**Kick-off memo: camera quadcopter toy drone**

Our client, a consumer brand, sells toys through high-street shops and the web. It wants a ready-to-fly camera quadcopter under its own name, for beginners who fly in gardens and parks. We design it and make 60,000 a year. It is a low-price product, so cost comes straight after safety.

**Goals and limits**
- Ready to fly, at most 135 g.
- At most 350 mm square with the propellers turning, and 105 mm tall.
- Flies 0.11 h (6.6 min) on a charge, at a mean draw of 22 W.
- Full lift of at least 1.5 times its weight, for a light breeze.
- Stands level on a floor, with the camera at least 10 mm clear.
- Survives a 1 m fall on to a hard floor, in any attitude.
- Holds its height hands-off.
- The pilot can tell nose from tail at dusk.
- A blocked propeller must not overheat anything.
- Used outdoors in dry weather, on grass and dust.

**Must work with**
- The brand's battery pack: 3.7 V, 0.73 Ah, 60 x 26 x 8 mm, 18 g, with about 100 mm of lead and a JST RCY plug. Packs run up to 2 mm long and swell by up to 1 mm. It is charged outside the craft, and a child must be able to swap it without tools.
- The brand's 2.4 GHz handset.
- A 640 x 480 Wi-Fi camera module, 3.7 V, 0.25 A. The camera comes off without tools.
- Propeller guards, to follow later as an accessory.

**Service:** the brand's repair desk changes propellers and motors with a small screwdriver and no soldering.

**Our means:** those of a general toy maker. We have machining, printing, plastics, sheet metal, painting and circuit assembly in house, and regular suppliers of castings, springs, rubber, turned parts, fasteners, motors, foam and packaging.

## Design

**1. Lift on 22 W decides the drive**

The camera and electronics take about 0.4 A, or 1.5 W, which leaves 20.5 W for lift. At the 135 g limit, four 134 mm propellers sweep 0.056 m², and hovering needs at least 4.1 W in the air (thrust^1.5 / √(2 x 1.2 x area)).

The alternative is a propeller straight on each motor. To run at motor speed on the same motor torque it must shrink to about 47 mm. The ideal power rises in inverse proportion to diameter, to 12 W. That asks for 58 % efficiency from battery to air, more than small brushed motors and propellers give. So I gear the motors down and accept four gear pairs.

**2. Four drives, two of each hand**

- Motor: 8.5 x 20 mm coreless, 2.5 A at full speed, about 0.5 ohm.
- Gears: module 0.3, 11 teeth on 64, ratio 5.82.
- Need: 5 mN m at 6,300 rpm, which is 3.3 W per rotor.
- Supply: (3.7 − 2.5 x 0.5) V x 2.5 A = 6.1 W inside the motor. The rest covers friction in brushes, teeth and bushes.
- Blocked: the motor draws 6.5 A and gives about 4.2 mN m, or 24 mN m at the rotor. The tooth force is 4.2 / 1.65 mm = 2.5 N. On a pinion root 0.46 mm thick and 1.6 mm long, with the force 0.68 mm up, that is about 30 MPa. A full cell (4.2 V) makes it 34 MPa. Damp nylon yields at about 45 MPa, but the jolt of a sudden stop is still to be added. The controller cuts all motors when one has drawn over 3.5 A for 0.2 s. A slower cut below 3 A must join it, as a steady 3.5 A heats a motor with 6 W.

The pinion is nylon and the gear acetal, a pair that runs with little wear. The rotor shaft is 2 mm stainless steel in two oiled bronze bushes, 12.4 mm apart between centres. Ball bearings would cost more and gain little at 6,300 rpm.

**3. One piece holds the mesh**

I could seat motor and bushes directly in the shells. Then the fit of two thin, flexible mouldings would set the gear centres. Instead a nylon carrier holds both axes 11.3 mm apart. The teeth keep some backlash with the centres 0.11 mm nearer, and stay in contact with them 0.11 mm wider. The carrier's bores alone can use that up, so gear run-out and bush play must be added to the sum before the mould is cut.

Nylon also keeps its grip on a warm motor (2.5² x 0.5 = 3 W at full speed) better than polypropylene, which creeps. A peg 22 mm from the rotor axis stops the carrier from turning. Two screws beside the motor clamp it between the shells.

**4. An airframe that gives**

Flight hardly loads the arms: 0.56 N of lift on 83 mm from the body's edge is 47 N·mm. The 1 m fall, 1.3 J at 135 g, decides. I use polypropylene (PP) at 0.8 mm. ABS is stiffer, but about 17 % heavier at the same wall, and it cracks at bosses where PP bends.

Two shells meet at a flat seam 64 mm above the floor and form hollow oval arms. Opposite rotors are 245 mm apart. That leaves about 39 mm between neighbouring propellers and 16 mm between propeller and body. Each pod has three sockets on top for later guards.

**5. A battery that a child can swap**

Loading from above would mean opening the dome, over the flight board. I put the pack in a tunnel through the belly, behind a door in the nose.

- The guide ribs leave 27 x 10.5 mm for the 26 x 8 mm pack. A height of 9 mm would cover its swelling with nothing to spare, and the camera's catch, which lifts the floor by 0.75 mm, would press into a swollen pouch. At 10.5 mm the catch can spring with 0.75 mm left over.
- Foam in the door holds the pack back. Ribs beside the foam stop it in a fall. They leave 63 mm: at 62 mm they would already touch the longest pack, with nothing to spare for the door to shut.
- The door turns on a steel pin and swings 108°. A 1 mm barb with a square face is meant to hold it in a fall (its strength isn't worked out yet), and a press on the door's top frees it.
- The battery's socket leans by 12°, so that the door swings past the plug.

**6. Camera and skids**

The camera slides on to two rails under the bay from the rear. A sprung strip in the bay's floor clicks over a nub on the camera, and a firm pull frees it. Its case is two ABS halves.

Two identical PP skids stand 86 mm apart. They keep the camera 11.8 mm off the floor.

**7. Electronics and leads**

One 46 x 36 mm flight board sits above the battery in four silicone grommets, which keep the rotors' shaking from the gyro. A barometer under a foam pad gives height hold. A 31 mm wire, a quarter wave at 2.4 GHz, is the aerial.

Red lights shine under the front arms and green under the rear, through clear polycarbonate lenses.

Each arm carries a 28 AWG motor pair and a 32 AWG light pair, wedged in slots in cross ribs. The motor plugs are rated 3 A against 2.5 A at full speed, but the present cut allows 3.5 A. Every motor, light, switch and camera lead plugs in, so a motor change needs no soldering.

**Making it at 60,000 a year**

- Shells, bay, door, skids, propellers: PP, injection moulded. The shells draw straight up and down. Slides core the bay's tunnel and rails.
- Carrier and pinion: moulded nylon. The carrier's mould is cut for nylon that has taken up damp.
- Main gear: moulded acetal, with teeth and hub in one mould half so that they run true.
- Lenses: polycarbonate from a polished mould.
- Rotor shaft: cold headed, knurled, cross-tapped and ground.
- Foam pieces: die cut.
- Bought: motors, bushes, sockets, thermistor, switch, camera module, hinge pin, grommets, 31 tapping screws and 4 propeller screws.

**Assembly**

1. Lay the switch and camera socket in the lower shell, and screw the bay over them.
2. Lay in lenses and light boards.
3. Build each drive aside: bushes, shaft, gear, and last the motor, while the gear is free to turn into mesh. Press it on to its peg.
4. Screw down the flight board, with the battery's socket and its thermistor already wired to it, wedge the leads and plug them in.
5. Close the upper shell with 15 screws from below.
6. Fit battery, door, skids, propellers and camera.

Service: a propeller comes off with one screw. For a motor, take off the camera and the propellers, then the upper shell.

**Check against the brief**

| Target | Verdict |
|---|---|
| 135 g | Met on paper: the pieces sum to about 119 g. My own aim of 107 g is missed |
| 350 mm square, 105 mm tall | Met: about 308 mm and 93 mm |
| Camera 10 mm clear, level stand | Met: 11.8 mm, on four pads |
| 0.11 h at 22 W | To be tested: it takes 2.42 Wh of the pack's nominal 2.70 Wh, and the plug's heat limit may shorten the flight |
| Lift 1.5 times weight | Estimated 230 g, 1.9 times, if a hopeful 70 % of the shafts' 13.2 W reaches the air; 1.5 times needs 48 %. To be tested |
| 1 m fall | To be tested |
| Grass and dust | To be tested: the gears are open below |
| Pack up to 62 mm long and 9 mm thick | Fits at nominal sizes, with 1 mm to spare in length and 1.5 mm in height, or 0.75 mm while the camera's catch springs. To be tested |
| Height hold, handset link | To be tested |
| Nose and tail at dusk | Two colours fitted. To be tested |
| Blocked propeller | Current cut provided, slower cut still to be added. To be tested |
| Battery and camera without tools | Met: both come off by hand, in either order, as the camera's catch has room to spring up under a fully swollen pack. How easily a child does it is to be tested |
| Guards | Sockets provided. Guards still to be designed |
| Repair with a screwdriver | Met if spare motors, in both senses of rotation, come with pinion and plug fitted. A motor change is slow |
| Safety | Not shown: the propellers are unguarded, and the client must name the toy rules to check |
| Low cost | Not costed: parts and moulds must be priced |

**Weak spots still open**

- The pack's plug is rated 3 A and carries about 6 A in hover and 10 A in bursts. The brand's pack fixes it, so I must ask the brand for a plug that carries 10 A. I keep it in moving air and clear of the pouch. That doesn't rule out a burn or a fire, so a thermistor glued to the socket, over its contacts, makes the controller land the craft before the plug overheats. Tests must set its limit, which may shorten the flight.
- The gears are open below, so dust and wet grass reach them. They need a cover, which isn't in the model.
- The rotor's end float is 0.4 mm, and tolerances can take 0.36 mm of it. Damp that lengthens the 14 mm nylon tube by 0.3 % takes the rest, so the gap must grow.
- The propeller screw's hole takes up nearly the whole width of the flats on the rotor shaft, which weakens the shaft there against a knock. If a bending sum fails, the head must be thicker.

design.py (build123d, millimetres) builds the pieces and their assembly, and ends with product, the parts list, where each made piece names the folder of its shop programs. Its other words: bodies: what moves as one, the first standing still; joins: how the copies of a body hold; joints: a tree, each at 0 in the pose drawn; after: joints that move first; holds_by: the pair that keeps a setting, or hand, or load; stops: copies that meet at the end of a range; couples: gears, screws, belts and cables; cables: drawn only; order: each copy with the way it comes from, and how far; show: about six seconds of the product at work; comes_out: pulls right out; limbs: a latch, tab or flap that bends as part of its piece; yearly: how many are made in a year; spec: the ratings, loads, sizes and flows of such a product; drives: what moves each axis; tools: tool points with their payload; balances: it walks, flies, swims or balances; tolerances: datums, sizes and fits that matter, by piece. Part 1 of 3:

FILE: design.py
"""Geared toy camera quadcopter. The nose (door, lens, red propellers) points to -y."""

from functools import cache
from math import acos, cos, hypot, pi, radians, sin, tan

from build123d import *


# ---- Airframe. Heights count from the seam between the shells; u runs out along an arm, v across it.
REACH = 245 / 2
HEIGHT = 93  # floor to the top of the propeller hubs
SEAM = 64  # floor to the seam
WALL, CASE_WALL = 0.8, 0.9  # of the airframe, which gives in a crash, and of the camera
DRAFT, SHUT_DRAFT = 1, 3  # of walls, and of faces on which the mould shuts
SLIDE_DRAFT, CORE_DRAFT = 0.55, 0.7  # of ribs, posts and long cores
SAUCER_R, SAUCER_EDGE, SAUCER_SLOPE, SAUCER_ROUND = 39.5, 2.7, 24, 4
DOME_R, DOME_TOP = 36, 20.5
BOWL_DEPTH, BOWL_EDGE, BOWL_FLOOR_R, BOWL_ROUND = 11.5, 2.8, 30, 5
# u, half width, height above the seam and its fullness, depth below the seam and its fullness
ARM_ROWS = [
    (20, 12.2, 12.0, 0.58, 9.0, 0.60),
    (38, 11.3, 10.8, 0.58, 8.8, 0.60),
    (55, 10.0, 9.7, 0.58, 8.2, 0.60),
    (70, 8.7, 8.8, 0.58, 7.2, 0.60),
    (83, 8.0, 8.3, 0.58, 6.7, 0.60),
    (94, 7.7, 8.1, 0.58, 6.7, 0.60),
    (101, 7.9, 8.0, 0.57, 6.7, 0.62),
    (107, 8.9, 7.1, 0.58, 7.0, 0.70),
    (112, 10.3, 5.4, 0.68, 7.2, 0.75),
    (117, 11.6, 4.6, 0.78, 7.2, 0.75),
    (120, 12.1, 4.5, 0.80, 7.2, 0.75),
    (REACH, 12.2, 4.5, 0.80, 7.2, 0.75),
]
PLINTH_U, PLINTH_RAMP, PLINTH_W, PLINTH_DEPTH, PLINTH_NOSE, PLINTH_ROUND = (20, 59), 12, 17.6, 10.5, 6, 1.8
SKIRT_BORE, SKIRT_DEPTH, PINION_BORE = 20.4, 8.2, 5.6
CAP_D, CAP_TOP, CAP_ROUND, CAP_OPEN, CAP_LEAN = 12.8, 17, 1.4, 1.8, 3
COLLAR_D, COLLAR_BORE, COLLAR_TOP, WEB_SLOT = 8.8, 6.8, 12.8, 2.6
SOCKET_D, SOCKET_R, SOCKET_ANGLES, SOCKET_TOP = 2, 7.6, (0, 118, -118), 4.7  # for the guards
KEEPER_U, KEEPER_V, KEEPER_GAP = (-2, 0.5), 2, 0.3  # two ribs in each hood keep its motor in mesh
GILL_W, GILL_COUNT = 1.1, 4
UPPER_GILL, UPPER_GILL_PITCH = ((47.2, 6.6), (45.8, 8.7)), 3.6
LOWER_GILL, LOWER_GILL_PITCH = ((62.5, 5.6), (61.7, 6.7)), 3.2
DIMPLE_U, DIMPLE_D, PIP_D = 62, 2.4, 1.6
ROOT_BLEND, POD_BLEND = 1.5, 0.8  # where the arms meet the body, and at the foot of each hood and collar

# ---- Screws and their bosses: 1.7 mm thread-forming screws
SCREW_D, SCREW_L, LONG_SCREW_L, SCREW_HEAD, SCREW_PITCH, FLANGE_D = 1.7, 6, 7, 3.2, 0.75, 4.8
PILOT_D, CLEAR_D, BOSS_D, WELL_D = 1.4, 2.0, 3.4, 3.7
BOSS_Z, WELL_FLOOR, SPIGOT = -2, 1, 0.8  # where the shells' bosses meet
ARM_SCREW_U, POD_SCREW_U, POD_SCREW_V, POD_SEAT = 68, 112, 7.6, -4.4  # one in each arm, and two through both shells and the carrier beside each motor
RIM_SCREWS = [(32.5, 0), (0, 32.5), (-32.5, 0)]
GUIDE_RIB_U, MIDDLE_RIB_U, COMB_NOTCH, EAR_H = 48.3, 66.9, 5.4, 1.2  # the ribs stand between the gills
LANE_V, LANE_MOUTH, LANE_DEPTH, LANE_TAPER = 4.3, 1.6, 3, 5  # slots in the ribs, in which a pair of leads wedges below the seam
MOTOR_WIRE, SIGNAL_WIRE, CELL_WIRE = 0.7, 0.6, 1.5  # 28, 32 and 22 AWG over their insulation

# ---- Drive
MODULE, PINION_TEETH, GEAR_TEETH, SHIFT, PRESSURE_ANGLE, BACKLASH = 0.3, 11, 64, 0.3, 20, 0.03
RATIO = GEAR_TEETH / PINION_TEETH
CENTRES = MODULE * (PINION_TEETH + GEAR_TEETH) / 2 + 0.05
MOTOR_U = REACH - CENTRES
MOTOR_D, MOTOR_L, MOTOR_CAP, MOTOR_SHAFT_D, MOTOR_SHAFT_OUT, MOTOR_Z = 8.5, 20, 2.5, 1, 3, -4.8
GEAR_Z, GEAR_FACE, GEAR_WEB, GEAR_RIM_D, GEAR_HUB_D = -7.8, 1.6, 0.9, 16.4, 4
GEAR_HOLE_D, GEAR_HOLE_R, GEAR_HOLES = 3.8, 5.2, 5
PINION_FACE, PINION_HOLE, PINION_LEAD, KNURL_RIDGES = 2.6, 0.97, 0.35, 10
PINION_Z = MOTOR_Z - MOTOR_SHAFT_OUT  # pressed on until the shaft's tip meets the anvil under the pinion
BUSH_BORE, BUSH_D, BUSH_L, BUSH_PROUD = 2, 4, 2, 0.2  # sintered bush to ISO 2795
PRESS, BITE, RUNNING, END_FLOAT = 0.05, 0.09, 0.03, 0.4  # a plain press fit, a knurl or crush rib, the journal, the gap over the gear's hub
PLATE_T, PLATE_D, SPOKE_W, WEB_T, LUG_W, LUG_V = 1, 21.8, 2.2, 1, 4.2, (8.3, 9.4)  # carrier
TAIL_U, TAIL_W, TAIL_RIB, TAIL_PEG_D, TAIL_PEG_TOP = 100.5, 5.2, (0.75, 3.5), 1.6, 0.4  # the carrier's tail and the peg that clocks it
PLATE_TOP = BOSS_Z + PLATE_T
TUBE_D, TUBE_BORE, TUBE_TOP = 6.3, 3.4, 12
SLEEVE_D, SLEEVE_TOP, LEDGE_T, LEAD_SLOT, CRUSH_RIBS, CRUSH_W = 10.4, 9, 0.6, 1.5, 4, 0.8
SHAFT_D, SHAFT_HEAD_D, SHAFT_TOP = BUSH_BORE - RUNNING, 3, 23
KNURL_BLANK, KNURL_D, KNURL_L = 1.78, 1.9, 3.7  # a knurl of 0.3 pitch raises the blank to crests that still pass the bushes
SHAFT_FOOT = GEAR_Z + GEAR_WEB  # the shaft stands on the floor of the gear's bore, which sets the end float
FLAT_Z, FLAT_W = 17.5, 2.3  # two flats on the head turn the propeller's hole to the shaft's
SHOULDER_Z, HUB_TOP = TUBE_TOP + BUSH_PROUD, BOSS_Z - BUSH_PROUD - END_FLOAT
CROSS_Z, CROSS_D, CROSS_L, CROSS_SEAT = 20.5, 1.6, 3, 2.3  # M1.6 screw through hub and shaft

# ---- Propeller: x along the blade, heights from the top of the hub
PROP_Z = HEIGHT - SEAM
HUB_D, HUB_L, HUB_VENT = 5.4, 16.3, 1.8
# corners of one blade and their radii: root notch, shoulder, trailing tip, tip, leading tip
BLADE_PLAN = [((4.5, -6.1), 5), ((13.5, -12.7), 2), ((67, -8.3), 2), ((67.2, -1), 20), ((65.3, 6.2), 2.5)]
# x, trailing edge y and z, leading edge y and z, camber, thickness
BLADE_ROWS = [
    (0, -8.0, -2.5, 8.0, -2.5, 2.5, 1.7),
    (4.5, -9.5, -4.3, 7.5, -1.8, 2.4, 1.5),
    (9, -12.0, -6.3, 7.2, -1.5, 2.1, 1.2),
    (14, -13.4, -7.5, 7.0, -1.4, 1.8, 1.0),
    (22, -12.9, -7.5, 7.0, -1.3, 1.6, 0.9),
    (34, -11.9, -7.0, 7.0, -1.1, 1.4, 0.85),
    (50, -10.6, -6.4, 7.0, -0.7, 1.2, 0.85),
    (68, -9.2, -5.7, 7.0, -0.3, 1.0, 0.85),
]
BLADE_EDGE = 0.8  # blunt, so that the mould fills
# name, the arm's angle, sense from above (1: anticlockwise), the blade's angle at rest
ROTORS = [("front right", 225, 1, 110), ("front left", 315, -1, 114), ("rear left", 45, 1, 109), ("rear right", 135, -1, 116)]

# ---- Lights under the arms
LENS_U, LENS_L, LENS_W, LENS_DEPTH, LENS_SEAT, LENS_WALL = 85, 19, 5.6, 7.3, -4.4, 1
LENS_RIBS, STRIP_U, STRIP_L, STRIP_W, STRIP_T = (80, 90), 84.25, 26.4, 7.4, 0.8
STRIP_Z, STRIP_PADS = LENS_SEAT + LENS_WALL, [(-11.4, 1.5), (-11.4, -1.5)]

# ---- Battery, bay and door
CELL_L, CELL_W, CELL_T = 60, 26, 8
BAY_W, BAY_MOUTH, BAY_REAR, BAY_FLOOR, BAY_TOP, BAY_ROUND = 30.8, -37.3, 22.2, -20, -2.2, 1.5
BAY_ROOF, HOOD_REAR, BAY_GAP = -7, -19.5, 0.15
GUIDE_L, GUIDE_W, GUIDE_X, GUIDE_RAMP = 28, 1.4, 10, 6  # ribs round the cell
CELL_PLAY, CELL_SWELL, CELL_END_PLAY = 0.5, 2.5, 3  # room beside the cell, over it for its swelling and the camera's catch, and in front of it
CELL_FRONT = BAY_REAR - WALL - 0.1 - CELL_L
CUSHION_SIZE = (18, 9.2, 5)  # the foam is wedged between the door's ribs
BAY_SCREWS = [(sx * 19.2, sy * 9) for sx in (1, -1) for sy in (1, -1)]
WING_X, WING_Y, WING_RIB_H, BAY_BOSS_H = 21.8, 17, 2.4, 1.2
ROOF_WINDOW = (17, -7, 18)  # width, from y, to y
HINGE_Y, HINGE_Z, HINGE_D, HINGE_L, KNUCKLE_W, KNUCKLE_R, KNUCKLE_RAMP = -31, -21.8, 1.5, 16, 10, 1.7, 7
DOOR_SWING = 108  # until the door lies against the camera's nose
DOOR_FRONT, DOOR_GAP, DOOR_RIB_X = -47.5, 0.1, 9
VENT_W, VENT_PITCH, VENT_COUNT, VENT_Z, VENT_SHORT = 1.2, 3.6, 7, (-16, -5.8), 5.2
BROW_NOTCH = 9
TONGUE_W, TONGUE_T, CATCH_Y, CATCH_GAP, CATCH_BEND, BRIDGE_SIZE = 8.2, 1.15, -30.5, 0.15, 10, (2.6, 1.5)
BRIDGE_LEAD = (1, 0.6)  # length and rise of the ramp at the bridge's front, which takes the catch's tip as the door swings shut
BARB_H, BARB_L, BARB_LAND, BARB_PLAY = 1, 2.6, 0.4, 0.15  # its square face holds the cell's blow; a press on the door's top frees it
RAIL_Y, RAIL_IN, RAIL_OUT, RAIL_Z, RAIL_NOSE = (-3.5, 21), 3, 5.3, -22.2, (1.2, 2.5, 0.2)  # camera rails, and what their lead-in takes off in x, y and z
DETENT_Y, DETENT_W, DETENT_BITE, DETENT_ANGLE, DETENT_RAMP = (-1, 20.5), 3.9, 0.75, 60, 2.6  # a strip of the bay's floor springs over the camera's nub
PLUG_W, PLUG_T, PLUG_WALL, PLUG_PITCH = 6.6, 3.8, 0.7, 2.5  # JST RCY
PLUG_IN, PLUG_OUT, PLUG_GRIP, RECEPTACLE_L = 9, 6.5, 2.5, 16  # the plug's length in the socket and outside it, its grip, and the socket's length
DOCK_X, DOCK_MOUTH, DOCK_TILT, DOCK_POST_Y = 10.9, (-34.2, -8), 12, -21.6  # the socket's seat leans so that the door swings past the plug
THERMISTOR_SIZE, THERMISTOR_Y, THERMISTOR_PADS = (1.6, 2.4, 1.2), 6, [(7.4, -15.4), (8.6, -15.4)]  # a bead on the socket, over its contacts, and its pads on the flight board
SWITCH_X, SWITCH_SIZE, SWITCH_THROW, SWITCH_PITCH, KNOB = 22.6, (3.7, 8.6, 3.5), 2, 2.5, 1.5  # SS-12D00 slide switch
JACK_SIZE, JACK_MOUTH, JACK_PITCH = (3.7, 6.2, 3.5), (2.4, 4.4), 1.25  # three-pin 1.25 mm socket
FLOOR_Z = WALL - BOWL_DEPTH

# ---- Flight board
BOARD_SIZE, BOARD_T, BOARD_Z, BOARD_ROUND, BOARD_PITCH = (46, 36), 1, -1, 3, 29
BOARD_HOLES = [(sx * BOARD_PITCH / 2, sy * BOARD_PITCH / 2) for sx in (1, -1) for sy in (1, -1)]
GROMMET_D, GROMMET_NECK, GROMMET_BORE, GROMMET_LIP, GROMMET_SET = 5.4, 4, 3, 0.8, 0.7  # each lip is squeezed to its set height
MOTOR_HEADER, LIGHT_HEADER, BELLY_HEADER = (19.6, 7.4), (20, 13.4), (20, 0)  # mirrored to each arm; the switch's is at +x and the camera's at -x
EZ_W, EZ_Y, EZ_H, EZ_WALL, EZ_MATED, EZ_PITCH = 4.2, (-2.5, 2), 1.4, 0.45, 1.65, 1.2  # Molex Pico-EZmate
SH_Y, SH_H, SH_WALL, SH_MATED, SH_PITCH = (-1, 1.9), 4.25, 0.45, 6.3, 1  # JST SH
SUPPLY_PADS, AERIAL_PAD = [(-2, -15.6), (2, -15.6)], (-3.6, 16.2)
WHIP_D, WHIP_L, WHIP_RISE, WHIP_BEND = 0.8, 31, 7, 6  # a quarter wave at 2.4 GHz
BAROMETER_AT, BAROMETER_SIZE, FOAM_SIZE, FOAM_ROUND = (5.5, -10.8), (2.5, 2, 1), (6, 6, 4), 0.8

# ---- Skid: heights from the floor
# z, inner x, outer x, y
LEG_ROWS = [(9.5, 40.8, 45.6, 35.2), (16.5, 41.5, 46.5, 34.8), (24.5, 40.8, 46.4, 34.1), (30.5, 39.2, 45.8, 33.5), (35, 36.8, 45.2, 33.1),
            (38.5, 33.5, 44.6, 32.8), (40.8, 29.8, 44.2, 32.6), (42.8, 24.8, 43.9, 32.4)]
LEG_TOP = (SEAM - PLINTH_DEPTH, 24.8, 42, 32)
LEG_T, LEG_NOSE, RAIL_HEIGHT = 3.8, 2.4, 3.4
FOOT_Y, FOOT_W = (22, 31), 3
PEG_D, PEG_H = 2, 2.4
SKID_SCREW, FLANGE_T, FLANGE_END, SKID_BOSS_H = (31, 27.8), 1.8, 2.2, 5.5  # each leg is screwed on from below, by a flange on its inner face

# ---- Camera: heights from the lens
LENS_HEIGHT = 28.5
# y, bottom, top, half width
CAMERA_ROWS = [(-28, -3.8, 3.4, 3.6), (-24.5, -7.6, 5.0, 6.1), (-19, -11.3, 6.6, 8.3), (-12, -14.3, 7.8, 9.8), (-3, -16.0, 8.5, 10.5), (8, -16.7, 8.7, 10.6),
               (19, -16.2, 8.5, 10.4), (26, -14.6, 7.7, 9.5), (31, -11.4, 6.2, 7.7), (34.5, -6.0, 3.2, 4.2)]
CAMERA_FULL, CAMERA_LIFT = 0.6, SEAM - LENS_HEIGHT
CAMERA_SCREWS, MOUNT_SCREW = [(-14.5, 1), (29.5, -2.5), (25, -9.5)], (8.5, 10.2)
CLIP_Y, CLIP_X, CLIP_PLAY, CLIP_FLARE = (-3, 22.4), 6.5, 0.15, (0.8, 2, 0.6)  # the groove's mouth flares in x, over y, and in z
NUB_W, NUB_CROWN, NUB_L, NUB_TOP = 3.6, 1.8, 3.2, 15.8
SENSOR_W, SENSOR_Y, SENSOR_Z, BARREL_D, SEAT_PLAY = 5.6, (-21, -18), (-3.2, 2.8), 4.6, 0.1
MODULE_Y, MODULE_Z, MODULE_T, MODULE_PEGS = (-10, 20), (-12, 4.5), 1, [(-4, -9.5), (13, 2)]
CAMERA_VENTS = [((14, 20), (-7.2, -5.8)), ((14, 15.4), (-11, -5.8)), ((-10.5, -7), (-8, -4.5)), ((1.5, 2.6), (-4.5, -1)), ((3.8, 4.9), (-3.5, -1.5))]  # spans in y and z
EYE_D, LEAD_HOLE_D, LEAD_Z = 3.4, 2.6, 2.6
AERIAL_ROOT, AERIAL_ANGLE, AERIAL_L, AERIAL_D, AERIAL_SLEEVE, AERIAL_FOOT, COAX_D = (20, 3.6), 42, 50.5, 2.2, 26, 1, 1.2

BASE = (Align.CENTER, Align.CENTER, Align.MIN)
ARM_PLACES = [Rot(0, 0, angle) for _, angle, _, _ in ROTORS]


# ---------------------------------------------------------------- Features that many pieces share

def slope(angle):
    return tan(radians(angle))


def post(d, z0, z1, draft=SLIDE_DRAFT):
    """A round post or hole, d across at z0, that narrows toward z1."""
    with BuildPart() as shape:
        with Locations(Plane((0, 0, z0), x_dir=(1, 0, 0), z_dir=(0, 0, z1 - z0))):
            if draft:
                Cone(d / 2, d / 2 - abs(z1 - z0) * slope(draft), abs(z1 - z0), align=BASE)
            else:
                Cylinder(d / 2, abs(z1 - z0), align=BASE)
    return shape.part


def block(xs, ys, z0, z1, draft=0):
    """A rib, pad or window that spans xs and ys at z0 and narrows toward z1."""
    with BuildPart() as shape:
        with BuildSketch(Plane.XY.offset(z0)):
            with Locations((sum(xs) / 2, sum(ys) / 2)):
                Rectangle(abs(xs[1] - xs[0]), abs(ys[1] - ys[0]))
        extrude(amount=abs(z1 - z0), dir=(0, 0, 1 if z1 > z0 else -1), taper=draft)
    return shape.part


def about(middle, size):
    return middle - size / 2, middle + size / 2


def quarter_oval(half, foot, crown, full):
    """Control points of a quarter oval that leaves the parting line with draft."""
    rise = (crown - foot) * full
    return [(half, foot), (half - abs(rise) * slope(1.5), foot + rise), (half * full, crown), (0, crown)]


def half_oval(half, foot, crown, full):
    points = quarter_oval(half, foot, crown, full)
    with BuildSketch() as section:
        with BuildLine():
            Bezier(*points)
            Bezier(*[(-x, y) for x, y in reversed(points)])
            Line((-half, foot), (half, foot))
        make_face()
    return section.sketch


def even(rows, count):
    """Rows at even steps on curves that pass through the given ones and never overshoot, so that a loft runs smoothly."""
    steps = [hypot(b[0] - a[0], max(abs(q - p) for p, q in zip(a[1:], b[1:]))) for a, b in zip(rows, rows[1:])]
    rates = [[(q - p) / h for p, q in zip(a, b)] for a, b, h in zip(rows, rows[1:], steps)]
    slopes = [rates[0], *([2 * p * q / (p + q) if p * q > 0 else 0 for p, q in zip(a, b)] for a, b in zip(rates, rates[1:])), rates[-1]]
    out = [rows[0]]
    for i in range(1, count - 1):
        s, k = i * sum(steps) / (count - 1), 0
        while s > steps[k]:
            s, k = s - steps[k], k + 1
        t, h = s / steps[k], steps[k]
        out.append(tuple((1 + 2 * t) * (1 - t) ** 2 * a + t * (1 - t) ** 2 * h * p + t * t * (3 - 2 * t) * b + t * t * (t - 1) * h * q
                         for a, b, p, q in zip(rows[k], rows[k + 1], slopes[k], slopes[k + 1])))
    return [*out, rows[-1]]


def inward(rows, k, column, inset):
    """How far a size shrinks at row k for a wall of that thickness."""
    a, b = rows[max(k - 1, 0)], rows[min(k + 1, len(rows) - 1)]
    return inset * hypot(1, (b[column] - a[column]) / (b[0] - a[0]))


# ---------------------------------------------------------------- Shells

@cache
def arm_body(side, inset=0):
    """Arm and pod above (1) or below (-1) the seam; with an inset, the room inside."""
    column, foot = (2 if side > 0 else 4), (-0.2 * side if inset else 0)
    rows = even(ARM_ROWS, 24)
    ovals = [(row[1] - inward(rows, k, 1, inset), foot, side * (row[column] - inward(rows, k, column, inset)), row[column + 1]) for k, row in enumerate(rows)]
    with BuildPart() as arm:
        loft([Plane.YZ.offset(row[0]) * half_oval(*oval) for row, oval in zip(rows, ovals)])
        with BuildSketch(Plane.YZ.offset(REACH)):
            with BuildLine():
                rim = Bezier(*quarter_oval(*ovals[-1]))
                Polyline(rim @ 1, (0, foot), rim @ 0)
            make_face()
        revolve(axis=Axis((REACH, 0, 0), (0, 0, -1)), revolution_arc=180)
    return arm.part


@cache
def saucer(inset=0):
    """The upper body: a saucer with a dome."""
    r, foot = SAUCER_R - inset, (BOSS_Z if inset else 0)
    edge = SAUCER_EDGE - inset / cos(radians(SAUCER_SLOPE)) + inset * slope(SAUCER_SLOPE)
    crown = edge + r / 2 * slope(SAUCER_SLOPE)
    with BuildPart() as body:
        with BuildSketch(Plane.XZ) as profile:
            Polygon((0, foot), (r - foot * slope(DRAFT), foot), (r - edge * slope(DRAFT), edge), (r / 2, crown), (0, crown), align=None)
            fillet(profile.vertices().sort_by_distance((r, edge, 0))[0], SAUCER_ROUND - inset)
            with Locations((0, DOME_TOP - DOME_R)):
                Circle(DOME_R - inset)
            with Locations((0, foot)):
                Rectangle(2 * SAUCER_R, 2 * DOME_TOP, align=Align.MIN, mode=Mode.INTERSECT)
        revolve(axis=Axis.Z)
    return body.part


@cache
def bowl(inset=0):
    """The lower body: a short rim, a slanting flank and a flat floor."""
    shift = inset * slope(22.5)
    corners = [(SAUCER_R - inset - (BOWL_EDGE - shift) * slope(2 * DRAFT), shift - BOWL_EDGE), (BOWL_FLOOR_R - shift, inset - BOWL_DEPTH)]
    with BuildPart() as body:
        with BuildSketch(Plane.XZ) as profile:
            Polygon((0, inset), (0, inset - BOWL_DEPTH), *reversed(corners), (SAUCER_R - inset + inset * slope(2 * DRAFT), inset), align=None)
            fillet([profile.vertices().sort_by_distance((*corner, 0))[0] for corner in corners], BOWL_ROUND - inset)
        revolve(axis=Axis.Z)
    return body.part


@cache
def plinth(inset=0):
    """The flat seat of a skid's leg under each arm."""
    with BuildPart() as body:
        top, ramp = (-0.4 if inset else -0.8), Plane((PLINTH_U[1], 0, -PLINTH_DEPTH), z_dir=(-PLINTH_DEPTH, 0, PLINTH_RAMP)).offset(inset)
        add(block((PLINTH_U[0], REACH), about(0, PLINTH_W - 2 * inset), top, inset - PLINTH_DEPTH, 2 * DRAFT))
        split(bisect_by=ramp)
        fillet(body.faces().sort_by(Axis.X)[-1].edges().group_by(Axis.Z)[1], PLINTH_NOSE - inset)
        fillet(body.edges().group_by(Axis.Z)[0].sort_by(Axis.X)[1:], PLINTH_ROUND - inset)
    return body.part


def motor_cap(inset=0):
    """The hood over a motor, open toward the rotor."""
    with BuildPart() as cap:
        with Locations((MOTOR_U, 0)):
            add(post(CAP_D - 2 * inset, 2.5 - inset, CAP_TOP - inset, 1.5 * DRAFT))
        fillet(cap.edges().sort_by(Axis.Z)[-1], CAP_ROUND - inset)
        split(bisect_by=Plane((MOTOR_U + CAP_OPEN, 0, 4), z_dir=(-1, 0, -slope(CAP_LEAN))))
    return cap.part


def gills(first, pitch, side):
    with BuildPart() as slots:
        with BuildSketch():
            with Locations(*[(k * pitch, 0) for k in range(GILL_COUNT)]):
                for flank in (1, -1):
                    (u0, v0), (u1, v1) = first
                    with Locations(((u0 + u1) / 2, flank * (v0 + v1) / 2)):
                        SlotCenterToCenter(hypot(u1 - u0, v1 - v0), GILL_W, rotation=Vector(1, 0).get_signed_angle(Vector(u0 - u1, flank * (v1 - v0))))
        extrude(amount=side * CAP_TOP)
    return slots.part


def ridge(u):
    """Height of the upper arm's crown at u."""
    a, b = next((a, b) for a, b in zip(ARM_ROWS, ARM_ROWS[1:]) if u <= b[0])
    return a[2] + (b[2] - a[2]) * (u - a[0]) / (b[0] - a[0])


def beam(u):
    """Half width of the arm at u."""
    a, b = next((a, b) for a, b in zip(ARM_ROWS, ARM_ROWS[1:]) if u <= b[0])
    return a[1] + (b[1] - a[1]) * (u - a[0]) / (b[0] - a[0])


SOCKETS = [(REACH + SOCKET_R * cos(radians(a)), SOCKET_R * sin(radians(a))) for a in SOCKET_ANGLES]
POD_SCREWS = [(POD_SCREW_U, s * POD_SCREW_V) for s in (1, -1)]
SCREW_SEAT, PILOT_L = BOSS_Z - WELL_FLOOR, LONG_SCREW_L + 0.55


def dock_plane(lift=0):
    """The underside of the battery's socket; the origin lies at its mouth."""
    return Plane((DOCK_X, *DOCK_MOUTH), x_dir=(1, 0, 0), z_dir=(0, -slope(DOCK_TILT), 1)).offset(lift)


def arm_root():
    """The stretch of an arm that is hollowed together with the body."""
    return block((0, SAUCER_R + 2), about(0, REACH), -CAP_TOP, CAP_TOP)


def pod_bosses():
    """Two bosses that lean on the pod's wall and clamp the carrier's lugs."""
    with BuildPart() as bosses:
        for u, v in POD_SCREWS:
            add(Pos(u, v) * post(BOSS_D + 0.1, ridge(u), PLATE_TOP))
            add(block(about(u, BOSS_D - 0.1), (v, 1.5 * v), ridge(u), 0.3, SLIDE_DRAFT))
        add(block(about(POD_SCREW_U, 3 * BOSS_D), about(0, 30), 0.2, CAP_TOP) - arm_body(1, WALL / 2), mode=Mode.SUBTRACT)
    return bosses.part


def upper_arm():
    """One arm of the upper shell, still solid at its root."""
    with BuildPart() as arm:
        add(arm_body(1))
        add(motor_cap())
        fillet(arm.edges(Select.NEW).sort_by(SortBy.LENGTH)[-1], POD_BLEND)
        with Locations((REACH, 0)):
            add(post(COLLAR_D, 2.5, COLLAR_TOP))
        fillet(arm.edges(Select.NEW), POD_BLEND)
        with Locations((MOTOR_U - 2.8, 0)):
            add(post(PIP_D, CAP_TOP - WALL / 2, CAP_TOP + 0.3))
        add(arm_body(1, WALL) - arm_root(), mode=Mode.SUBTRACT)
        add(motor_cap(WALL), mode=Mode.SUBTRACT)
        with Locations((MOTOR_U, 0)):
            add(post(CAP_D - 2 * WALL, 2.5 - WALL, 7, 1.5 * DRAFT), mode=Mode.SUBTRACT)
        with Locations((REACH, 0)):
            add(post(COLLAR_BORE, 2, COLLAR_TOP + 1), mode=Mode.SUBTRACT)
        add(block((MOTOR_U + 3, REACH), about(0, WEB_SLOT), 2, COLLAR_TOP + 1, SHUT_DRAFT), mode=Mode.SUBTRACT)
        with Locations((MOTOR_U, KEEPER_V), (MOTOR_U, -KEEPER_V)):
            add(block(KEEPER_U, about(0, WALL), CAP_TOP - WALL / 2, MOTOR_Z + MOTOR_L + KEEPER_GAP, DRAFT))
        # the guard sockets also clamp the carrier to its ledge
        with Locations(*SOCKETS):
            add(post(SOCKET_D + 2 * WALL, SOCKET_TOP, PLATE_TOP))
            add(post(SOCKET_D, SOCKET_TOP, 0), mode=Mode.SUBTRACT)
        for u, end, bore in ((ARM_SCREW_U, BOSS_Z, PILOT_D), (TAIL_U, PLATE_TOP, TAIL_PEG_D + 0.25)):
            with Locations((u, 0)):
                add(post(BOSS_D, ridge(u) - WALL / 2, end))
                add(post(bore, end, ridge(u) - WALL - 0.3), mode=Mode.SUBTRACT)
        add(pod_bosses())
        with Locations(*POD_SCREWS):
            add(post(PILOT_D, PLATE_TOP, POD_SEAT + PILOT_L), mode=Mode.SUBTRACT)
        for u in LENS_RIBS:  # fingers that hold the light strip down
            add(block(about(u, 1.2), about(0, 3.8), ridge(u) - WALL / 2, STRIP_Z + STRIP_T + 0.15, SLIDE_DRAFT))
        add(gills(UPPER_GILL, UPPER_GILL_PITCH, 1), mode=Mode.SUBTRACT)
        with Locations((DIMPLE_U, 0)):
            add(post(DIMPLE_D, CAP_TOP, ridge(DIMPLE_U) - 0.25, 0), mode=Mode.SUBTRACT)
    return arm.part


def make_upper_shell():
    with BuildPart() as shell:
        add(saucer())
        with Locations(*ARM_PLACES):
            add(upper_arm())
        fillet([edge for edge in shell.edges(Select.NEW) if edge.center().Z > 0.1], ROOT_BLEND)
        add(saucer(WALL), mode=Mode.SUBTRACT)
        with Locations(*ARM_PLACES):
            add(arm_body(1, WALL) & arm_root(), mode=Mode.SUBTRACT)
        add([saucer(WALL / 2) & Pos(x, y) * post(BOSS_D, 8, BOSS_Z) for x, y in RIM_SCREWS])
        with Locations(*RIM_SCREWS):
            add(post(PILOT_D, BOSS_Z, SCREW_SEAT + PILOT_L), mode=Mode.SUBTRACT)
        with BuildPart():  # two crossed ribs keep the battery's socket in its seat
            with Locations(*[Pos(DOCK_X, DOCK_POST_Y) * Rot(0, 0, turn) for turn in (0, 90)]):
                add(block(about(0, BOSS_D), about(0, WALL + 0.3), DOME_TOP - 6, BOSS_Z - 1, SLIDE_DRAFT))
            add(saucer(WALL / 2), mode=Mode.INTERSECT)
            split(bisect_by=dock_plane(PLUG_T + 0.1))
    return shell.part


def well_wall(top):
    return post(WELL_D + 2 * WALL + 0.2, -BOWL_DEPTH - 1, top)


def well_bore():
    """The way of a shell screw from below, and the socket that takes the upper shell's boss."""
    with BuildPart() as bore:
        add(post(WELL_D + 0.15, -BOWL_DEPTH - 1, SCREW_SEAT))
        add(post(CLEAR_D, SCREW_SEAT, BOSS_Z, 0))
        add(post(BOSS_D + 0.1, 0, BOSS_Z))
    return bore.part


def cross_rib(u, notch, seat, lanes=()):
    """A rib across the lower arm, with a notch in its middle and a slot for each pair of leads."""
    with BuildPart() as rib:
        add(block(about(u, WALL + 0.3), about(0, 30), -BOWL_DEPTH, 0, SLIDE_DRAFT))
        add(block(about(u, 4), about(0, notch + 0.1), 1, seat, SLIDE_DRAFT), mode=Mode.SUBTRACT)
        for v in lanes:
            add(block(about(u, 4), about(v, LANE_MOUTH), 0, -LANE_DEPTH, LANE_TAPER), mode=Mode.SUBTRACT)
    return rib.part


def pod_seats():
    """Two pillars beside the motor, on which the carrier's lugs lie."""
    with BuildPart() as seats:
        for u, v in POD_SCREWS:
            for d, top in ((WELL_D + 2 * WALL, POD_SEAT + WELL_FLOOR), (CLEAR_D + 2 * WALL + 0.1, BOSS_Z)):
                add(Pos(u, v) * post(d, -SKIRT_DEPTH, top))
                add(block(about(u, d - 0.1), (v, 1.5 * v), -SKIRT_DEPTH, top, SLIDE_DRAFT))
        with Locations((MOTOR_U, 0)):
            add(post(SLEEVE_D + 0.25, BOSS_Z, -SKIRT_DEPTH, SHUT_DRAFT), mode=Mode.SUBTRACT)
    return seats.part


@cache
def lower_arm_room():
    """The room in one lower arm, less its wells, ribs and the carrier's seat."""
    lanes = (LANE_V, -LANE_V)
    with BuildPart() as room:
        add(arm_body(-1, WALL))
        add(plinth(WALL))
        add([Pos(ARM_SCREW_U, 0) * well_wall(BOSS_Z + SPIGOT), Pos(TAIL_U, 0) * post(TAIL_PEG_D + 0.6, -SKIRT_DEPTH, BOSS_Z), pod_seats()], mode=Mode.SUBTRACT)
        add([cross_rib(GUIDE_RIB_U, COMB_NOTCH, -5, lanes), cross_rib(MIDDLE_RIB_U, BOSS_D + 0.6, BOSS_Z, lanes), cross_rib(TAIL_U, COMB_NOTCH, BOSS_Z, lanes),
             *(cross_rib(u, STRIP_W + 0.3, LENS_SEAT) for u in LENS_RIBS)], mode=Mode.SUBTRACT)
        add(block((STRIP_U + STRIP_L / 2 + 0.2, TAIL_U), about(0, WALL + 0.2), -SKIRT_DEPTH, BOSS_Z, SLIDE_DRAFT), mode=Mode.SUBTRACT)  # the light strip's end stop
        add(block((REACH - 5, REACH + 15), about(0, 30), -BOWL_DEPTH, BOSS_Z, SLIDE_DRAFT), mode=Mode.SUBTRACT)
    return room.part


def gear_well():
    with BuildPart() as well:
        with Locations((REACH, 0)):
            add(post(SKIRT_BORE + 0.25, -1, -SKIRT_DEPTH - 1, 1.5 * DRAFT))
        with Locations((MOTOR_U, 0)):
            add(post(PINION_BORE, -1, -SKIRT_DEPTH - 1))
    return well.part


def lower_arm():
    """One arm of the lower shell with its plinth and the skirt round the gears, still solid at its root."""
    with BuildPart() as arm:
        add([arm_body(-1), plinth()])
        add([Pos(REACH, 0) * post(SKIRT_BORE + 2 * WALL + 0.1, -3, -SKIRT_DEPTH), Pos(MOTOR_U, 0) * post(PINION_BORE + 2 * WALL, -5, -SKIRT_DEPTH)])
        add(lower_arm_room() - arm_root(), mode=Mode.SUBTRACT)
        add([gear_well(), gills(LOWER_GILL, LOWER_GILL_PITCH, -1), Pos(ARM_SCREW_U, 0) * well_bore()], mode=Mode.SUBTRACT)
        with Locations(*POD_SCREWS):
            add([post(WELL_D, -SKIRT_DEPTH, POD_SEAT), post(CLEAR_D, POD_SEAT, BOSS_Z, 0)], mode=Mode.SUBTRACT)
        with Locations((TAIL_U, 0)):  # the peg that clocks and grips the carrier
            add([post(TAIL_PEG_D, BOSS_Z, TAIL_PEG_TOP, 0), post(TAIL_PEG_D, TAIL_PEG_TOP, TAIL_PEG_TOP + 0.6, 30)])
        with BuildSketch():
            with Locations((LENS_U, 0)):
                SlotOverall(LENS_L, LENS_W)
        extrude(amount=-BOWL_DEPTH, mode=Mode.SUBTRACT)
        # ears on the ribs locate the upper shell
        add([block(about(u, WALL), (s * (beam(u) - WALL - 1.6), s * (beam(u) - WALL - 0.25)), -0.5, EAR_H, DRAFT) for u in (GUIDE_RIB_U, LENS_RIBS[1]) for s in (1, -1)])
    return arm.part


def bay_plan(grow=0, rear=BAY_REAR):
    """The bay seen from above: it narrows to the rear with its core."""
    front = BAY_MOUTH - 5
    half = [BAY_W / 2 + grow - (y - BAY_MOUTH) * slope(SLIDE_DRAFT) for y in (front, rear)]
    with BuildSketch() as plan:
        Polygon((-half[0], front), (half[0], front), (half[1], rear + grow), (-half[1], rear + grow), align=None)
    return plan.sketch


def bay_opening():
    with BuildPart() as opening:
        extrude(Plane.XY.offset(1) * bay_plan(BAY_GAP + 0.1), amount=BOWL_DEPTH + 2, dir=(0, 0, -1), taper=SLIDE_DRAFT)
    return opening.part


PEG_X = LEG_TOP[2] - LEG_NOSE
SKID_PEGS, SKID_SCREWS = ([(sx * x, sy * y) for sx in (1, -1) for sy in (1, -1)] for x, y in ((PEG_X, LEG_TOP[3]), SKID_SCREW))


def belly():
    """The bowl's room, less the wells of its screws and the pockets of the switch and the camera's socket."""
    with BuildPart() as room:
        add(bowl(WALL))
        with Locations(*RIM_SCREWS):
            add(well_wall(BOSS_Z + SPIGOT), mode=Mode.SUBTRACT)
        for x, (w, l, _), (mouth_w, mouth_l) in ((SWITCH_X, SWITCH_SIZE, (KNOB, KNOB + SWITCH_THROW)), (-SWITCH_X, JACK_SIZE, JACK_MOUTH)):
            add(block(about(x, w + 2 * WALL + 0.4), about(0, l + 2 * WALL + 0.4), FLOOR_Z, FLOOR_Z + 2, DRAFT), mode=Mode.SUBTRACT)
            add(block(about(x, w + 0.25), about(0, l + 0.25), FLOOR_Z + 2, FLOOR_Z, DRAFT))
            add(block(about(x, mouth_w + 0.7), about(0, mouth_l + 0.7), FLOOR_Z, -BOWL_DEPTH))
    return room.part


def make_lower_shell():
    with BuildPart() as shell:
        add(bowl())
        with Locations(*ARM_PLACES):
            add(lower_arm())
        add([belly(), *(place * (lower_arm_room() & arm_root()) for place in ARM_PLACES), bay_opening()], mode=Mode.SUBTRACT)
        with Locations(*SKID_SCREWS):
            add(post(BOSS_D + 0.2, WALL / 2 - PLINTH_DEPTH, SKID_BOSS_H - PLINTH_DEPTH))
        add([*(Pos(x, y) * well_bore() for x, y in RIM_SCREWS),
             *(Pos(x, y) * post(CLEAR_D, -BOWL_DEPTH, FLOOR_Z, 0) for x, y in BAY_SCREWS),
             *(Pos(x, y) * post(PILOT_D, -PLINTH_DEPTH, SKID_BOSS_H - PLINTH_DEPTH) for x, y in SKID_SCREWS),
             *(Pos(x, y) * post(PEG_D + 0.2, -BOWL_DEPTH, 2 * WALL - PLINTH_DEPTH, 0) for x, y in SKID_PEGS)], mode=Mode.SUBTRACT)
    return shell.part


# ---------------------------------------------------------------- Drive

def motor_seat():
    """A bore with draft, less the straight crush ribs that grip the motor."""
    with BuildPart() as seat:
        add(post(MOTOR_D + 0.1, MOTOR_Z, SLEEVE_TOP, -CORE_DRAFT))
        with BuildSketch(Plane.XY.offset(MOTOR_Z)):
            with PolarLocations(MOTOR_D / 2, CRUSH_RIBS, 180 / CRUSH_RIBS):
                Rectangle(1, CRUSH_W)
            Circle((MOTOR_D - BITE) / 2, mode=Mode.SUBTRACT)
        extrude(amount=SLEEVE_TOP - MOTOR_Z, mode=Mode.SUBTRACT)
    return seat.part


def make_carrier():
    """Holds motor and rotor shaft at the gears' centre distance; its origin is on the rotor's axis."""
    top, tail, lug, ring = PLATE_TOP, TAIL_U - REACH, POD_SCREW_U - REACH, SKIRT_BORE - 2 * WALL - 0.2
    with BuildPart() as carrier:
        with BuildSketch(Plane.XY.offset(BOSS_Z)):
            Circle(PLATE_D / 2)
            Circle(ring / 2, mode=Mode.SUBTRACT)
            Circle(TUBE_D / 2 + 1)
            for angle in SOCKET_ANGLES:
                Rectangle(PLATE_D / 2 - 0.5, SPOKE_W, rotation=angle, align=(Align.MIN, Align.CENTER))
            with Locations((tail / 2, 0)):
                SlotCenterToCenter(-tail, TAIL_W)
            with Locations((tail, 0)):  # it grips the peg by its sides only
                SlotOverall(TAIL_PEG_D + 0.5, TAIL_PEG_D - PRESS, mode=Mode.SUBTRACT)
            (near, far), (short, long) = about(lug, LUG_W), LUG_V
            Polygon((near, -short), (far, -long), (far, long), (near, short), align=None)
            with Locations(*[(lug, s * (POD_SCREW_V + 1)) for s in (1, -1)]):
                SlotCenterToCenter(2, CLEAR_D, rotation=90, mode=Mode.SUBTRACT)
        extrude(amount=PLATE_T)
        with BuildPart():  # the pilot that centres it in the pod
            add([post(SKIRT_BORE, BOSS_Z, BOSS_Z - 1, 0), post(SKIRT_BORE, BOSS_Z - 1, BOSS_Z - 1.5, 30)])
            add(post(ring, BOSS_Z, BOSS_Z - 2, 0), mode=Mode.SUBTRACT)
            split(bisect_by=Plane.YZ.offset(-4))
        with BuildPart():  # two ribs make the tail a lever against a knock on the propeller
            (thick, high), root = TAIL_RIB, -CENTRES - MOTOR_D / 2
            for s in (1, -1):
                add(block((tail, root), (s * (TAIL_W / 2 - thick), s * TAIL_W / 2), top, top + high, SLIDE_DRAFT))
            split(bisect_by=Plane((tail, 0, top + thick), z_dir=(high, 0, tail - root)))
        add(post(TUBE_D, top, TUBE_TOP, CORE_DRAFT))
        add(block((-CENTRES, 0), about(0, WEB_T + 0.1), top, SLEEVE_TOP, CORE_DRAFT))
        for angle in SOCKET_ANGLES:
            add(Rot(0, 0, angle) * split(block((2, 6), about(0, WEB_T), top, top + 4, DRAFT), Plane((5.4, 0, top), z_dir=(-1, 0, -1)), mode=Mode.PRIVATE))
        with Locations((-CENTRES, 0)):
            add(post(SLEEVE_D, BOSS_Z, SLEEVE_TOP, CORE_DRAFT))
            add(post(SLEEVE_D, BOSS_Z, MOTOR_Z - LEDGE_T, SHUT_DRAFT))
        chamfer(carrier.edges().sort_by(Axis.Z)[0], 0.3)
        with Locations((-CENTRES, 0)):
            add(motor_seat(), mode=Mode.SUBTRACT)
            add(post(PINION_BORE, MOTOR_Z, MOTOR_Z - LEDGE_T, 0), mode=Mode.SUBTRACT)
            add(post(MOTOR_D + 0.5, SLEEVE_TOP, SLEEVE_TOP - 0.8, 25), mode=Mode.SUBTRACT)
            add(block((-SLEEVE_D, 0), about(0, LEAD_SLOT), SLEEVE_TOP, 1, DRAFT), mode=Mode.SUBTRACT)
        add(post(TUBE_BORE, TUBE_TOP, BOSS_Z, DRAFT), mode=Mode.SUBTRACT)
        for mouth, way in ((TUBE_TOP, -1), (BOSS_Z, 1)):
            add(post(BUSH_D - PRESS, mouth, mouth + way * (BUSH_L - BUSH_PROUD), 0), mode=Mode.SUBTRACT)
            add(post(BUSH_D + 0.4, mouth, mouth + way * 0.5, 35), mode=Mode.SUBTRACT)
    return carrier.part


def spur_teeth(teeth, shift):
    """Involute teeth, the first one centred on +x."""
    pitch_r, angle = MODULE * teeth / 2, radians(PRESSURE_ANGLE)
    base_r, root_r, tip_r = pitch_r * cos(angle), pitch_r - MODULE * (1.25 - shift), pitch_r + MODULE * (1 + shift)
    half = (MODULE * (pi / 2 + 2 * shift * tan(angle)) - BACKLASH) / (2 * pitch_r) + tan(angle) - angle

    def flank(r, tooth, side):
        roll = acos(min(base_r / r, 1))
        turn = 2 * pi * tooth / teeth + side * (half - tan(roll) + roll)
        return r * cos(turn), r * sin(turn)

    low = max(root_r, base_r)
    radii = (low, (low + tip_r) / 2, tip_r)
    gap = [flank(root_r, 0, 1), flank(root_r, 1, -1)]
    with BuildLine() as tooth:
        ThreePointArc(*[flank(r, 0, -1) for r in radii])
        Line(flank(tip_r, 0, -1), flank(tip_r, 0, 1))
        ThreePointArc(*[flank(r, 0, 1) for r in reversed(radii)])
        Polyline(*([flank(low, 0, 1), *gap, flank(low, 1, -1)] if root_r < base_r else gap))
    with BuildSketch() as wheel:
        make_face([edge.rotate(Axis.Z, 360 * k / teeth) for k in range(teeth) for edge in tooth.edges()])
    return wheel.sketch


def make_main_gear():
    hub = HUB_TOP - GEAR_Z
    with BuildPart() as gear:
        extrude(spur_teeth(GEAR_TEETH, -SHIFT), amount=GEAR_FACE)
        add(post(GEAR_RIM_D, GEAR_FACE, GEAR_WEB, 10), mode=Mode.SUBTRACT)
        add(post(GEAR_HUB_D, GEAR_WEB, hub))
        with PolarLocations(GEAR_HOLE_R, GEAR_HOLES):
            Hole(GEAR_HOLE_D / 2)
        add(post(KNURL_D - BITE, hub, SHAFT_FOOT - GEAR_Z, 0), mode=Mode.SUBTRACT)
        add(post(SHAFT_D + 0.3, hub, hub - 0.4, 35), mode=Mode.SUBTRACT)
    return gear.part


def make_pinion():
    """Alike at both ends: the teeth are chamfered to slide into mesh, and the bore to find the shaft."""
    tip = MODULE * (PINION_TEETH / 2 + 1 + SHIFT)
    with BuildPart() as pinion:
        extrude(spur_teeth(PINION_TEETH, SHIFT), amount=PINION_FACE)
        Hole(PINION_HOLE / 2)
        for end, way in ((0, 1), (PINION_FACE, -1)):
            with BuildSketch(Plane.XZ):
                Polygon((tip - PINION_LEAD, end), (tip + PINION_LEAD, end), (tip + PINION_LEAD, end + 2 * way * PINION_LEAD), align=None)
            revolve(axis=Axis.Z, mode=Mode.SUBTRACT)
            add(post(MOTOR_SHAFT_D + 0.3, end, end + way * PINION_LEAD, 30), mode=Mode.SUBTRACT)
    return pinion.part


def make_rotor_shaft():
    """Its head rests on the upper bush and tapers like the propeller's bore; the knurled foot carries the gear."""
    with BuildPart() as shaft:
        add(post(KNURL_D, SHAFT_FOOT, HUB_TOP, 0))  # the knurl is drawn smooth, over its crests
        add(post(SHAFT_D, HUB_TOP, SHOULDER_Z, 0))
        add(post(SHAFT_HEAD_D, SHOULDER_Z, SHAFT_TOP))
        ends = shaft.edges().filter_by(GeomType.CIRCLE).sort_by(Axis.Z)
        chamfer([ends[0], ends[-1]], 0.3)
        for s in (1, -1):
            add(block(about(0, SHAFT_HEAD_D), (s * FLAT_W / 2, s * SHAFT_HEAD_D), FLAT_Z, SHAFT_TOP), mode=Mode.SUBTRACT)
        with Locations((0, 0, CROSS_Z)):
            Cylinder(CROSS_D / 2, 2 * SHAFT_HEAD_D, rotation=(90, 0, 0), mode=Mode.SUBTRACT)
    return shaft.part


def make_bush():
    with BuildPart() as bush:
        Cylinder(BUSH_D / 2, BUSH_L, align=BASE)
        chamfer(bush.edges().filter_by(GeomType.CIRCLE), 0.15)
        Hole(BUSH_BORE / 2)
    return bush.part


def make_motor():
    with BuildPart() as can:
        Cylinder(MOTOR_D / 2, MOTOR_L - MOTOR_CAP, align=BASE)
        chamfer(can.edges().sort_by(Axis.Z)[0], 0.3)
        Hole((MOTOR_SHAFT_D + RUNNING) / 2)
    return can.part


def make_brush_cap():
    with BuildPart() as cap:
        add(post(MOTOR_D - 0.3, MOTOR_L - MOTOR_CAP, MOTOR_L, 0))
        fillet(cap.edges().sort_by(Axis.Z)[-1], 0.9)
    return cap.part


def make_armature():
    """The motor's shaft: a straight knurl drives the pinion."""
    crest, root = (PINION_HOLE + BITE) / 2, MOTOR_SHAFT_D / 2 - 0.05
    with BuildPart() as shaft:
        add(post(MOTOR_SHAFT_D, PINION_Z - MOTOR_Z + PINION_FACE, MOTOR_L - MOTOR_CAP - 0.1, 0))
        add(post(2 * root, 0, -MOTOR_SHAFT_OUT, 0))
        chamfer(shaft.edges().sort_by(Axis.Z)[0], 0.1)
        with BuildSketch(Plane.XY.offset(PINION_LEAD - MOTOR_SHAFT_OUT)):
            with PolarLocations(0, KNURL_RIDGES):
                Rectangle(crest + 1, 0.14, align=(Align.MIN, Align.CENTER))
            Circle(crest, mode=Mode.INTERSECT)
        extrude(amount=PINION_FACE - PINION_LEAD)
    return shaft.part


def blade_stations(hand):
    """The rows of both blades from tip to tip, each from its low y to its high y."""
    rows = [(-x, -y1, z1, -y0, z0, c, t) for x, y0, z0, y1, z1, c, t in reversed(BLADE_ROWS[1:])] + BLADE_ROWS
    rows = even(rows, 31)
    return rows if hand > 0 else [(x, -y1, z1, -y0, z0, c, t) for x, y0, z0, y1, z1, c, t in rows]


def camber_line(row, depth):
    """Control points of a blade's top (depth 0), its underside (1) or a line between."""
    _, y0, z0, y1, z1, camber, thick = row
    edge = depth * BLADE_EDGE
    return [(y0, z0 - edge), ((y0 + y1) / 2, (z0 + z1) / 2 + 2 * (camber - depth * thick) + edge), (y1, z1 - edge)]


def hub_bore():
    """It seats on the shaft's end, and two flats with a lead-in turn it to the cross hole."""
    start, seat, half = FLAT_Z + 0.2 - PROP_Z, SHAFT_TOP - PROP_Z, FLAT_W / 2 + 0.03
    with BuildPart() as bore:
        add(post(SHAFT_HEAD_D + 0.08, -HUB_L, seat))
        with BuildSketch(Plane.YZ):
            Polygon((half, seat), (half + (seat - start) * slope(SLIDE_DRAFT), start + 0.8), (SHAFT_HEAD_D / 2 + 0.1, start), (SHAFT_HEAD_D, start), (SHAFT_HEAD_D, seat), align=None)
            mirror(about=Plane.YZ)
        extrude(amount=SHAFT_HEAD_D, both=True, mode=Mode.SUBTRACT)
    return bore.part


def make_propeller():
    """The anticlockwise hand."""
    with BuildPart() as propeller:
        for row in blade_stations(1):
            top, under = camber_line(row, 0), camber_line(row, 1)
            with BuildSketch(Plane.YZ.offset(row[0])):
                with BuildLine():
                    Bezier(*top)
                    Line(top[2], under[2])
                    Bezier(*reversed(under))
                    Line(under[0], top[0])
                make_face()
        loft()
        corners = [((s * x, s * y), r) for s in (1, -1) for (x, y), r in BLADE_PLAN]
        with BuildSketch() as plan:
            Polygon(*[corner for corner, _ in corners], align=None)
            for corner, radius in corners:
                fillet(plan.vertices().sort_by_distance((*corner, 0))[0], radius)
        extrude(amount=HUB_L, both=True, mode=Mode.INTERSECT)
        add(post(HUB_D, -1, -HUB_L))
        add(hub_bore(), mode=Mode.SUBTRACT)
        add(post(SHAFT_HEAD_D + 0.6, -HUB_L, 0.5 - HUB_L, 35), mode=Mode.SUBTRACT)
        add(post(HUB_VENT, 0.1, SHAFT_TOP - PROP_Z), mode=Mode.SUBTRACT)
        add(cross_way(1), mode=Mode.SUBTRACT)
    return propeller.part


def cross_way(hand, reach=HUB_D):
    """The hole and the seat of the screw in a propeller's hub."""
    with BuildPart() as way:
        with Locations(Plane((0, 0, CROSS_Z - PROP_Z), z_dir=(0, hand, 0))):
            add(post(CROSS_D + 0.2, 0, CROSS_SEAT, 0))
            add(post(SCREW_HEAD + 0.2, CROSS_SEAT, reach, 0))
    return way.part


def make_clockwise_propeller():
    with BuildPart() as propeller:
        add(mirror(make_propeller(), Plane.XZ, mode=Mode.PRIVATE))
    return propeller.part

# ---------------------------------------------------------------- Lights and boards

def make_light_lens():
    """A trough for the LEDs; its flange lies on z = 0."""
    depth = LENS_DEPTH + LENS_SEAT
    with BuildPart() as lens:
        with BuildSketch():
            SlotOverall(LENS_L - 0.25, LENS_W - 0.25)
        extrude(amount=depth, dir=(0, 0, -1), taper=DRAFT)
        fillet(lens.edges().group_by(Axis.Z)[0], 1.5)
        with BuildSketch():
            SlotOverall(LENS_L + 1.6, STRIP_W)
        extrude(amount=LENS_WALL)
        with BuildSketch(Plane.XY.offset(LENS_WALL)):
            SlotOverall(LENS_L - 2.2 * LENS_WALL, LENS_W - 2.2 * LENS_WALL)
        extrude(amount=depth, dir=(0, 0, -1), taper=DRAFT, mode=Mode.SUBTRACT)
        fillet(lens.faces().filter_by(Plane.XY).sort_by(Axis.Z)[1].edges(), 0.5)
    return lens.part


def make_light_strip():
    with BuildPart() as strip:
        with BuildSketch():
            RectangleRounded(STRIP_L, STRIP_W, 1)
        extrude(amount=STRIP_T)
    return strip.part


def make_flight_board():
    with BuildPart() as board:
        with BuildSketch():
            RectangleRounded(*BOARD_SIZE, BOARD_ROUND)
            with Locations(*BOARD_HOLES):
                Circle(GROMMET_NECK / 2, mode=Mode.SUBTRACT)
        extrude(amount=BOARD_T)
    return board.part


def make_motor_plug():
    """It is pressed into its socket from above, and its leads leave along -y."""
    with BuildPart() as plug:
        add(block(about(0, EZ_W - 2 * EZ_WALL), (EZ_Y[0] + EZ_WALL, EZ_Y[1] - EZ_WALL), 0.3, EZ_MATED))
        add(block(about(0, 2 * EZ_PITCH), (EZ_Y[0], 0), 0.3, EZ_MATED))
    return plug.part


def make_motor_socket():
    with BuildPart() as socket:
        add(block(about(0, EZ_W), EZ_Y, 0, EZ_H))
        add(make_motor_plug(), mode=Mode.SUBTRACT)
    return socket.part


def make_signal_plug(pins):
    """It goes into its socket from above, with a rib as its key."""
    with BuildPart() as plug:
        add(block(about(0, (pins + 1) * SH_PITCH), (SH_Y[0] + 2 * SH_WALL, SH_Y[1] - SH_WALL), 1.3, SH_MATED))
        add(block(about(0, SH_PITCH), (SH_Y[0] + SH_WALL, 0), 1.3, SH_MATED))
        add(block(about(0, (pins + 2) * SH_PITCH), SH_Y, SH_MATED - 0.8, SH_MATED))
    return plug.part


def make_signal_socket(pins):
    with BuildPart() as socket:
        add(block(about(0, (pins + 2) * SH_PITCH), SH_Y, 0, SH_H))
        add(make_signal_plug(pins), mode=Mode.SUBTRACT)
    return socket.part


def make_grommet():
    with BuildPart() as grommet:
        add(post(GROMMET_NECK, 0, BOARD_T, 0))
        add(post(GROMMET_D, 0, -GROMMET_LIP, 0))
        add(post(GROMMET_D, BOARD_T, BOARD_T + GROMMET_LIP, 0))
        Hole(GROMMET_BORE / 2)
    return grommet.part


def make_radio_aerial():
    """It rises from the board and bends forward under the dome."""
    with BuildPart() as wire:
        with BuildLine(Plane.YZ):
            FilletPolyline((0, 0), (0, WHIP_RISE + WHIP_BEND), (WHIP_RISE + (pi / 2 - 1) * WHIP_BEND - WHIP_L, WHIP_RISE + WHIP_BEND), radius=WHIP_BEND)
        with BuildSketch():
            Circle(WHIP_D / 2)
        sweep()
    return wire.part


def make_barometer():
    with BuildPart() as chip:
        Box(*BAROMETER_SIZE, align=BASE)
    return chip.part


def make_barometer_pad():
    """Open-cell foam, stuck to the board by its rim only: it gives over the sensor and leaves its port open to the air."""
    with BuildPart() as pad:
        with BuildSketch():
            RectangleRounded(*FOAM_SIZE[:2], FOAM_ROUND)
        extrude(amount=FOAM_SIZE[2])
    return pad.part


# ---------------------------------------------------------------- Battery bay and door

def floor_plane(lift=0):
    """The bay's floor rises to the rear with the draft of its core."""
    return Plane((0, BAY_MOUTH, BAY_FLOOR + lift), x_dir=(1, 0, 0), z_dir=(0, -slope(SLIDE_DRAFT), 1))


DOCK_Y = (DOCK_MOUTH[0] - PLUG_T * sin(radians(DOCK_TILT)) - 0.1, DOCK_MOUTH[0] + RECEPTACLE_L * cos(radians(DOCK_TILT)) + 0.1)
DOCK_W = PLUG_W + 0.25
DOCK_SILL = DOCK_MOUTH[0] + (BAY_ROOF + WALL - DOCK_MOUTH[1]) / slope(DOCK_TILT)  # where the socket's underside comes up through the roof
CLIP_FLOOR = RAIL_Z + CAMERA_LIFT - CLIP_PLAY
CLIP_TOP = CLIP_FLOOR + WALL + 2 * CLIP_PLAY + CASE_WALL + 0.15


def tunnel(top, rear):
    with BuildPart() as room:
        for y in (BAY_MOUTH, rear):
            draft = (y - BAY_MOUTH) * slope(SLIDE_DRAFT)
            with BuildSketch(Plane.XZ.offset(-y)):
                with Locations((0, (top + BAY_FLOOR + WALL) / 2)):
                    RectangleRounded(BAY_W - 2 * (WALL + 0.1 + draft), top - BAY_FLOOR - WALL - 2 * draft, BAY_ROUND - WALL)
        loft(ruled=True)
    return room.part


def cell_guide(x, z, way):
    """A rib whose face lies at x, z and looks along way; its end is a ramp."""
    way, rear = Vector(way), BAY_REAR - WALL
    with BuildPart() as rib:
        with Locations(Plane((x, rear, z), x_dir=way, z_dir=(0, -1, 0))):
            add(block((-2, 0), about(0, GUIDE_W), 0, GUIDE_L, SLIDE_DRAFT))
        split(bisect_by=Plane((x, rear - GUIDE_L + GUIDE_RAMP + 1, z), z_dir=Vector(0, 1, 0) - way * GUIDE_RAMP))
    return rib.part


def catch_lead(length):
    """The way of the door's catch up to the bridge: it ends in a ramp under the bridge's front edge."""
    (long, rise), front, under = BRIDGE_LEAD, CATCH_Y - BRIDGE_SIZE[0], BAY_TOP + CATCH_GAP
    heights = (BAY_TOP - 2 * WALL, under + rise + 0.1)
    with BuildPart() as way:
        with Locations(Plane.XZ):
            add(block(about(0, BROW_NOTCH), heights, -BAY_MOUTH, -CATCH_Y, SLIDE_DRAFT))
        add(block(about(0, BROW_NOTCH), (BAY_MOUTH - length, BAY_MOUTH), *heights))
        split(bisect_by=Plane((0, front + long, under), z_dir=(0, -rise, -long)))
    return way.part


def bay_core(length=5):
    """The hood for the cell's leads, the tunnel less its guides, the ways of plug and catch, and the room in front of the mouth."""
    crown, window = BAY_FLOOR + WALL + CELL_T + CELL_L * slope(SLIDE_DRAFT), DOCK_MOUTH[1] + PLUG_T - PLUG_WALL + 0.15
    with BuildPart() as room:
        add(tunnel(BAY_TOP - WALL, HOOD_REAR - WALL))
        with Locations(Plane.XZ):
            add(block((DOCK_X - DOCK_W / 2 - WALL - 0.15, BAY_W), (BAY_ROOF - 2, 0), -HOOD_REAR, WALL + 0.1 - DOCK_Y[0], SLIDE_DRAFT), mode=Mode.SUBTRACT)
            add(block(about(DOCK_X, PLUG_W - 2 * PLUG_WALL + 0.3), (BAY_ROOF - 2, window), -BAY_MOUTH, -DOCK_Y[0] - 0.2, SLIDE_DRAFT))
            add(block(about(0, BROW_NOTCH), (BAY_TOP - 2 * WALL, BAY_TOP + CATCH_GAP + 0.05), -BAY_MOUTH, -CATCH_Y - BARB_L - 1, SLIDE_DRAFT))
        add(tunnel(BAY_ROOF - 0.1, BAY_REAR - WALL - 0.1))
        for s in (1, -1):
            add([cell_guide(s * (CELL_W / 2 + CELL_PLAY), crown - CELL_T / 2, (-s, 0, 0)), cell_guide(s * GUIDE_X, crown + CELL_SWELL, (0, 0, -1))], mode=Mode.SUBTRACT)
        add(block(about(0, BAY_W + 4), (BAY_MOUTH - length, BAY_MOUTH), BAY_FLOOR - 2, BAY_TOP + CATCH_GAP + 0.05))
        add(catch_lead(length))
    return room.part
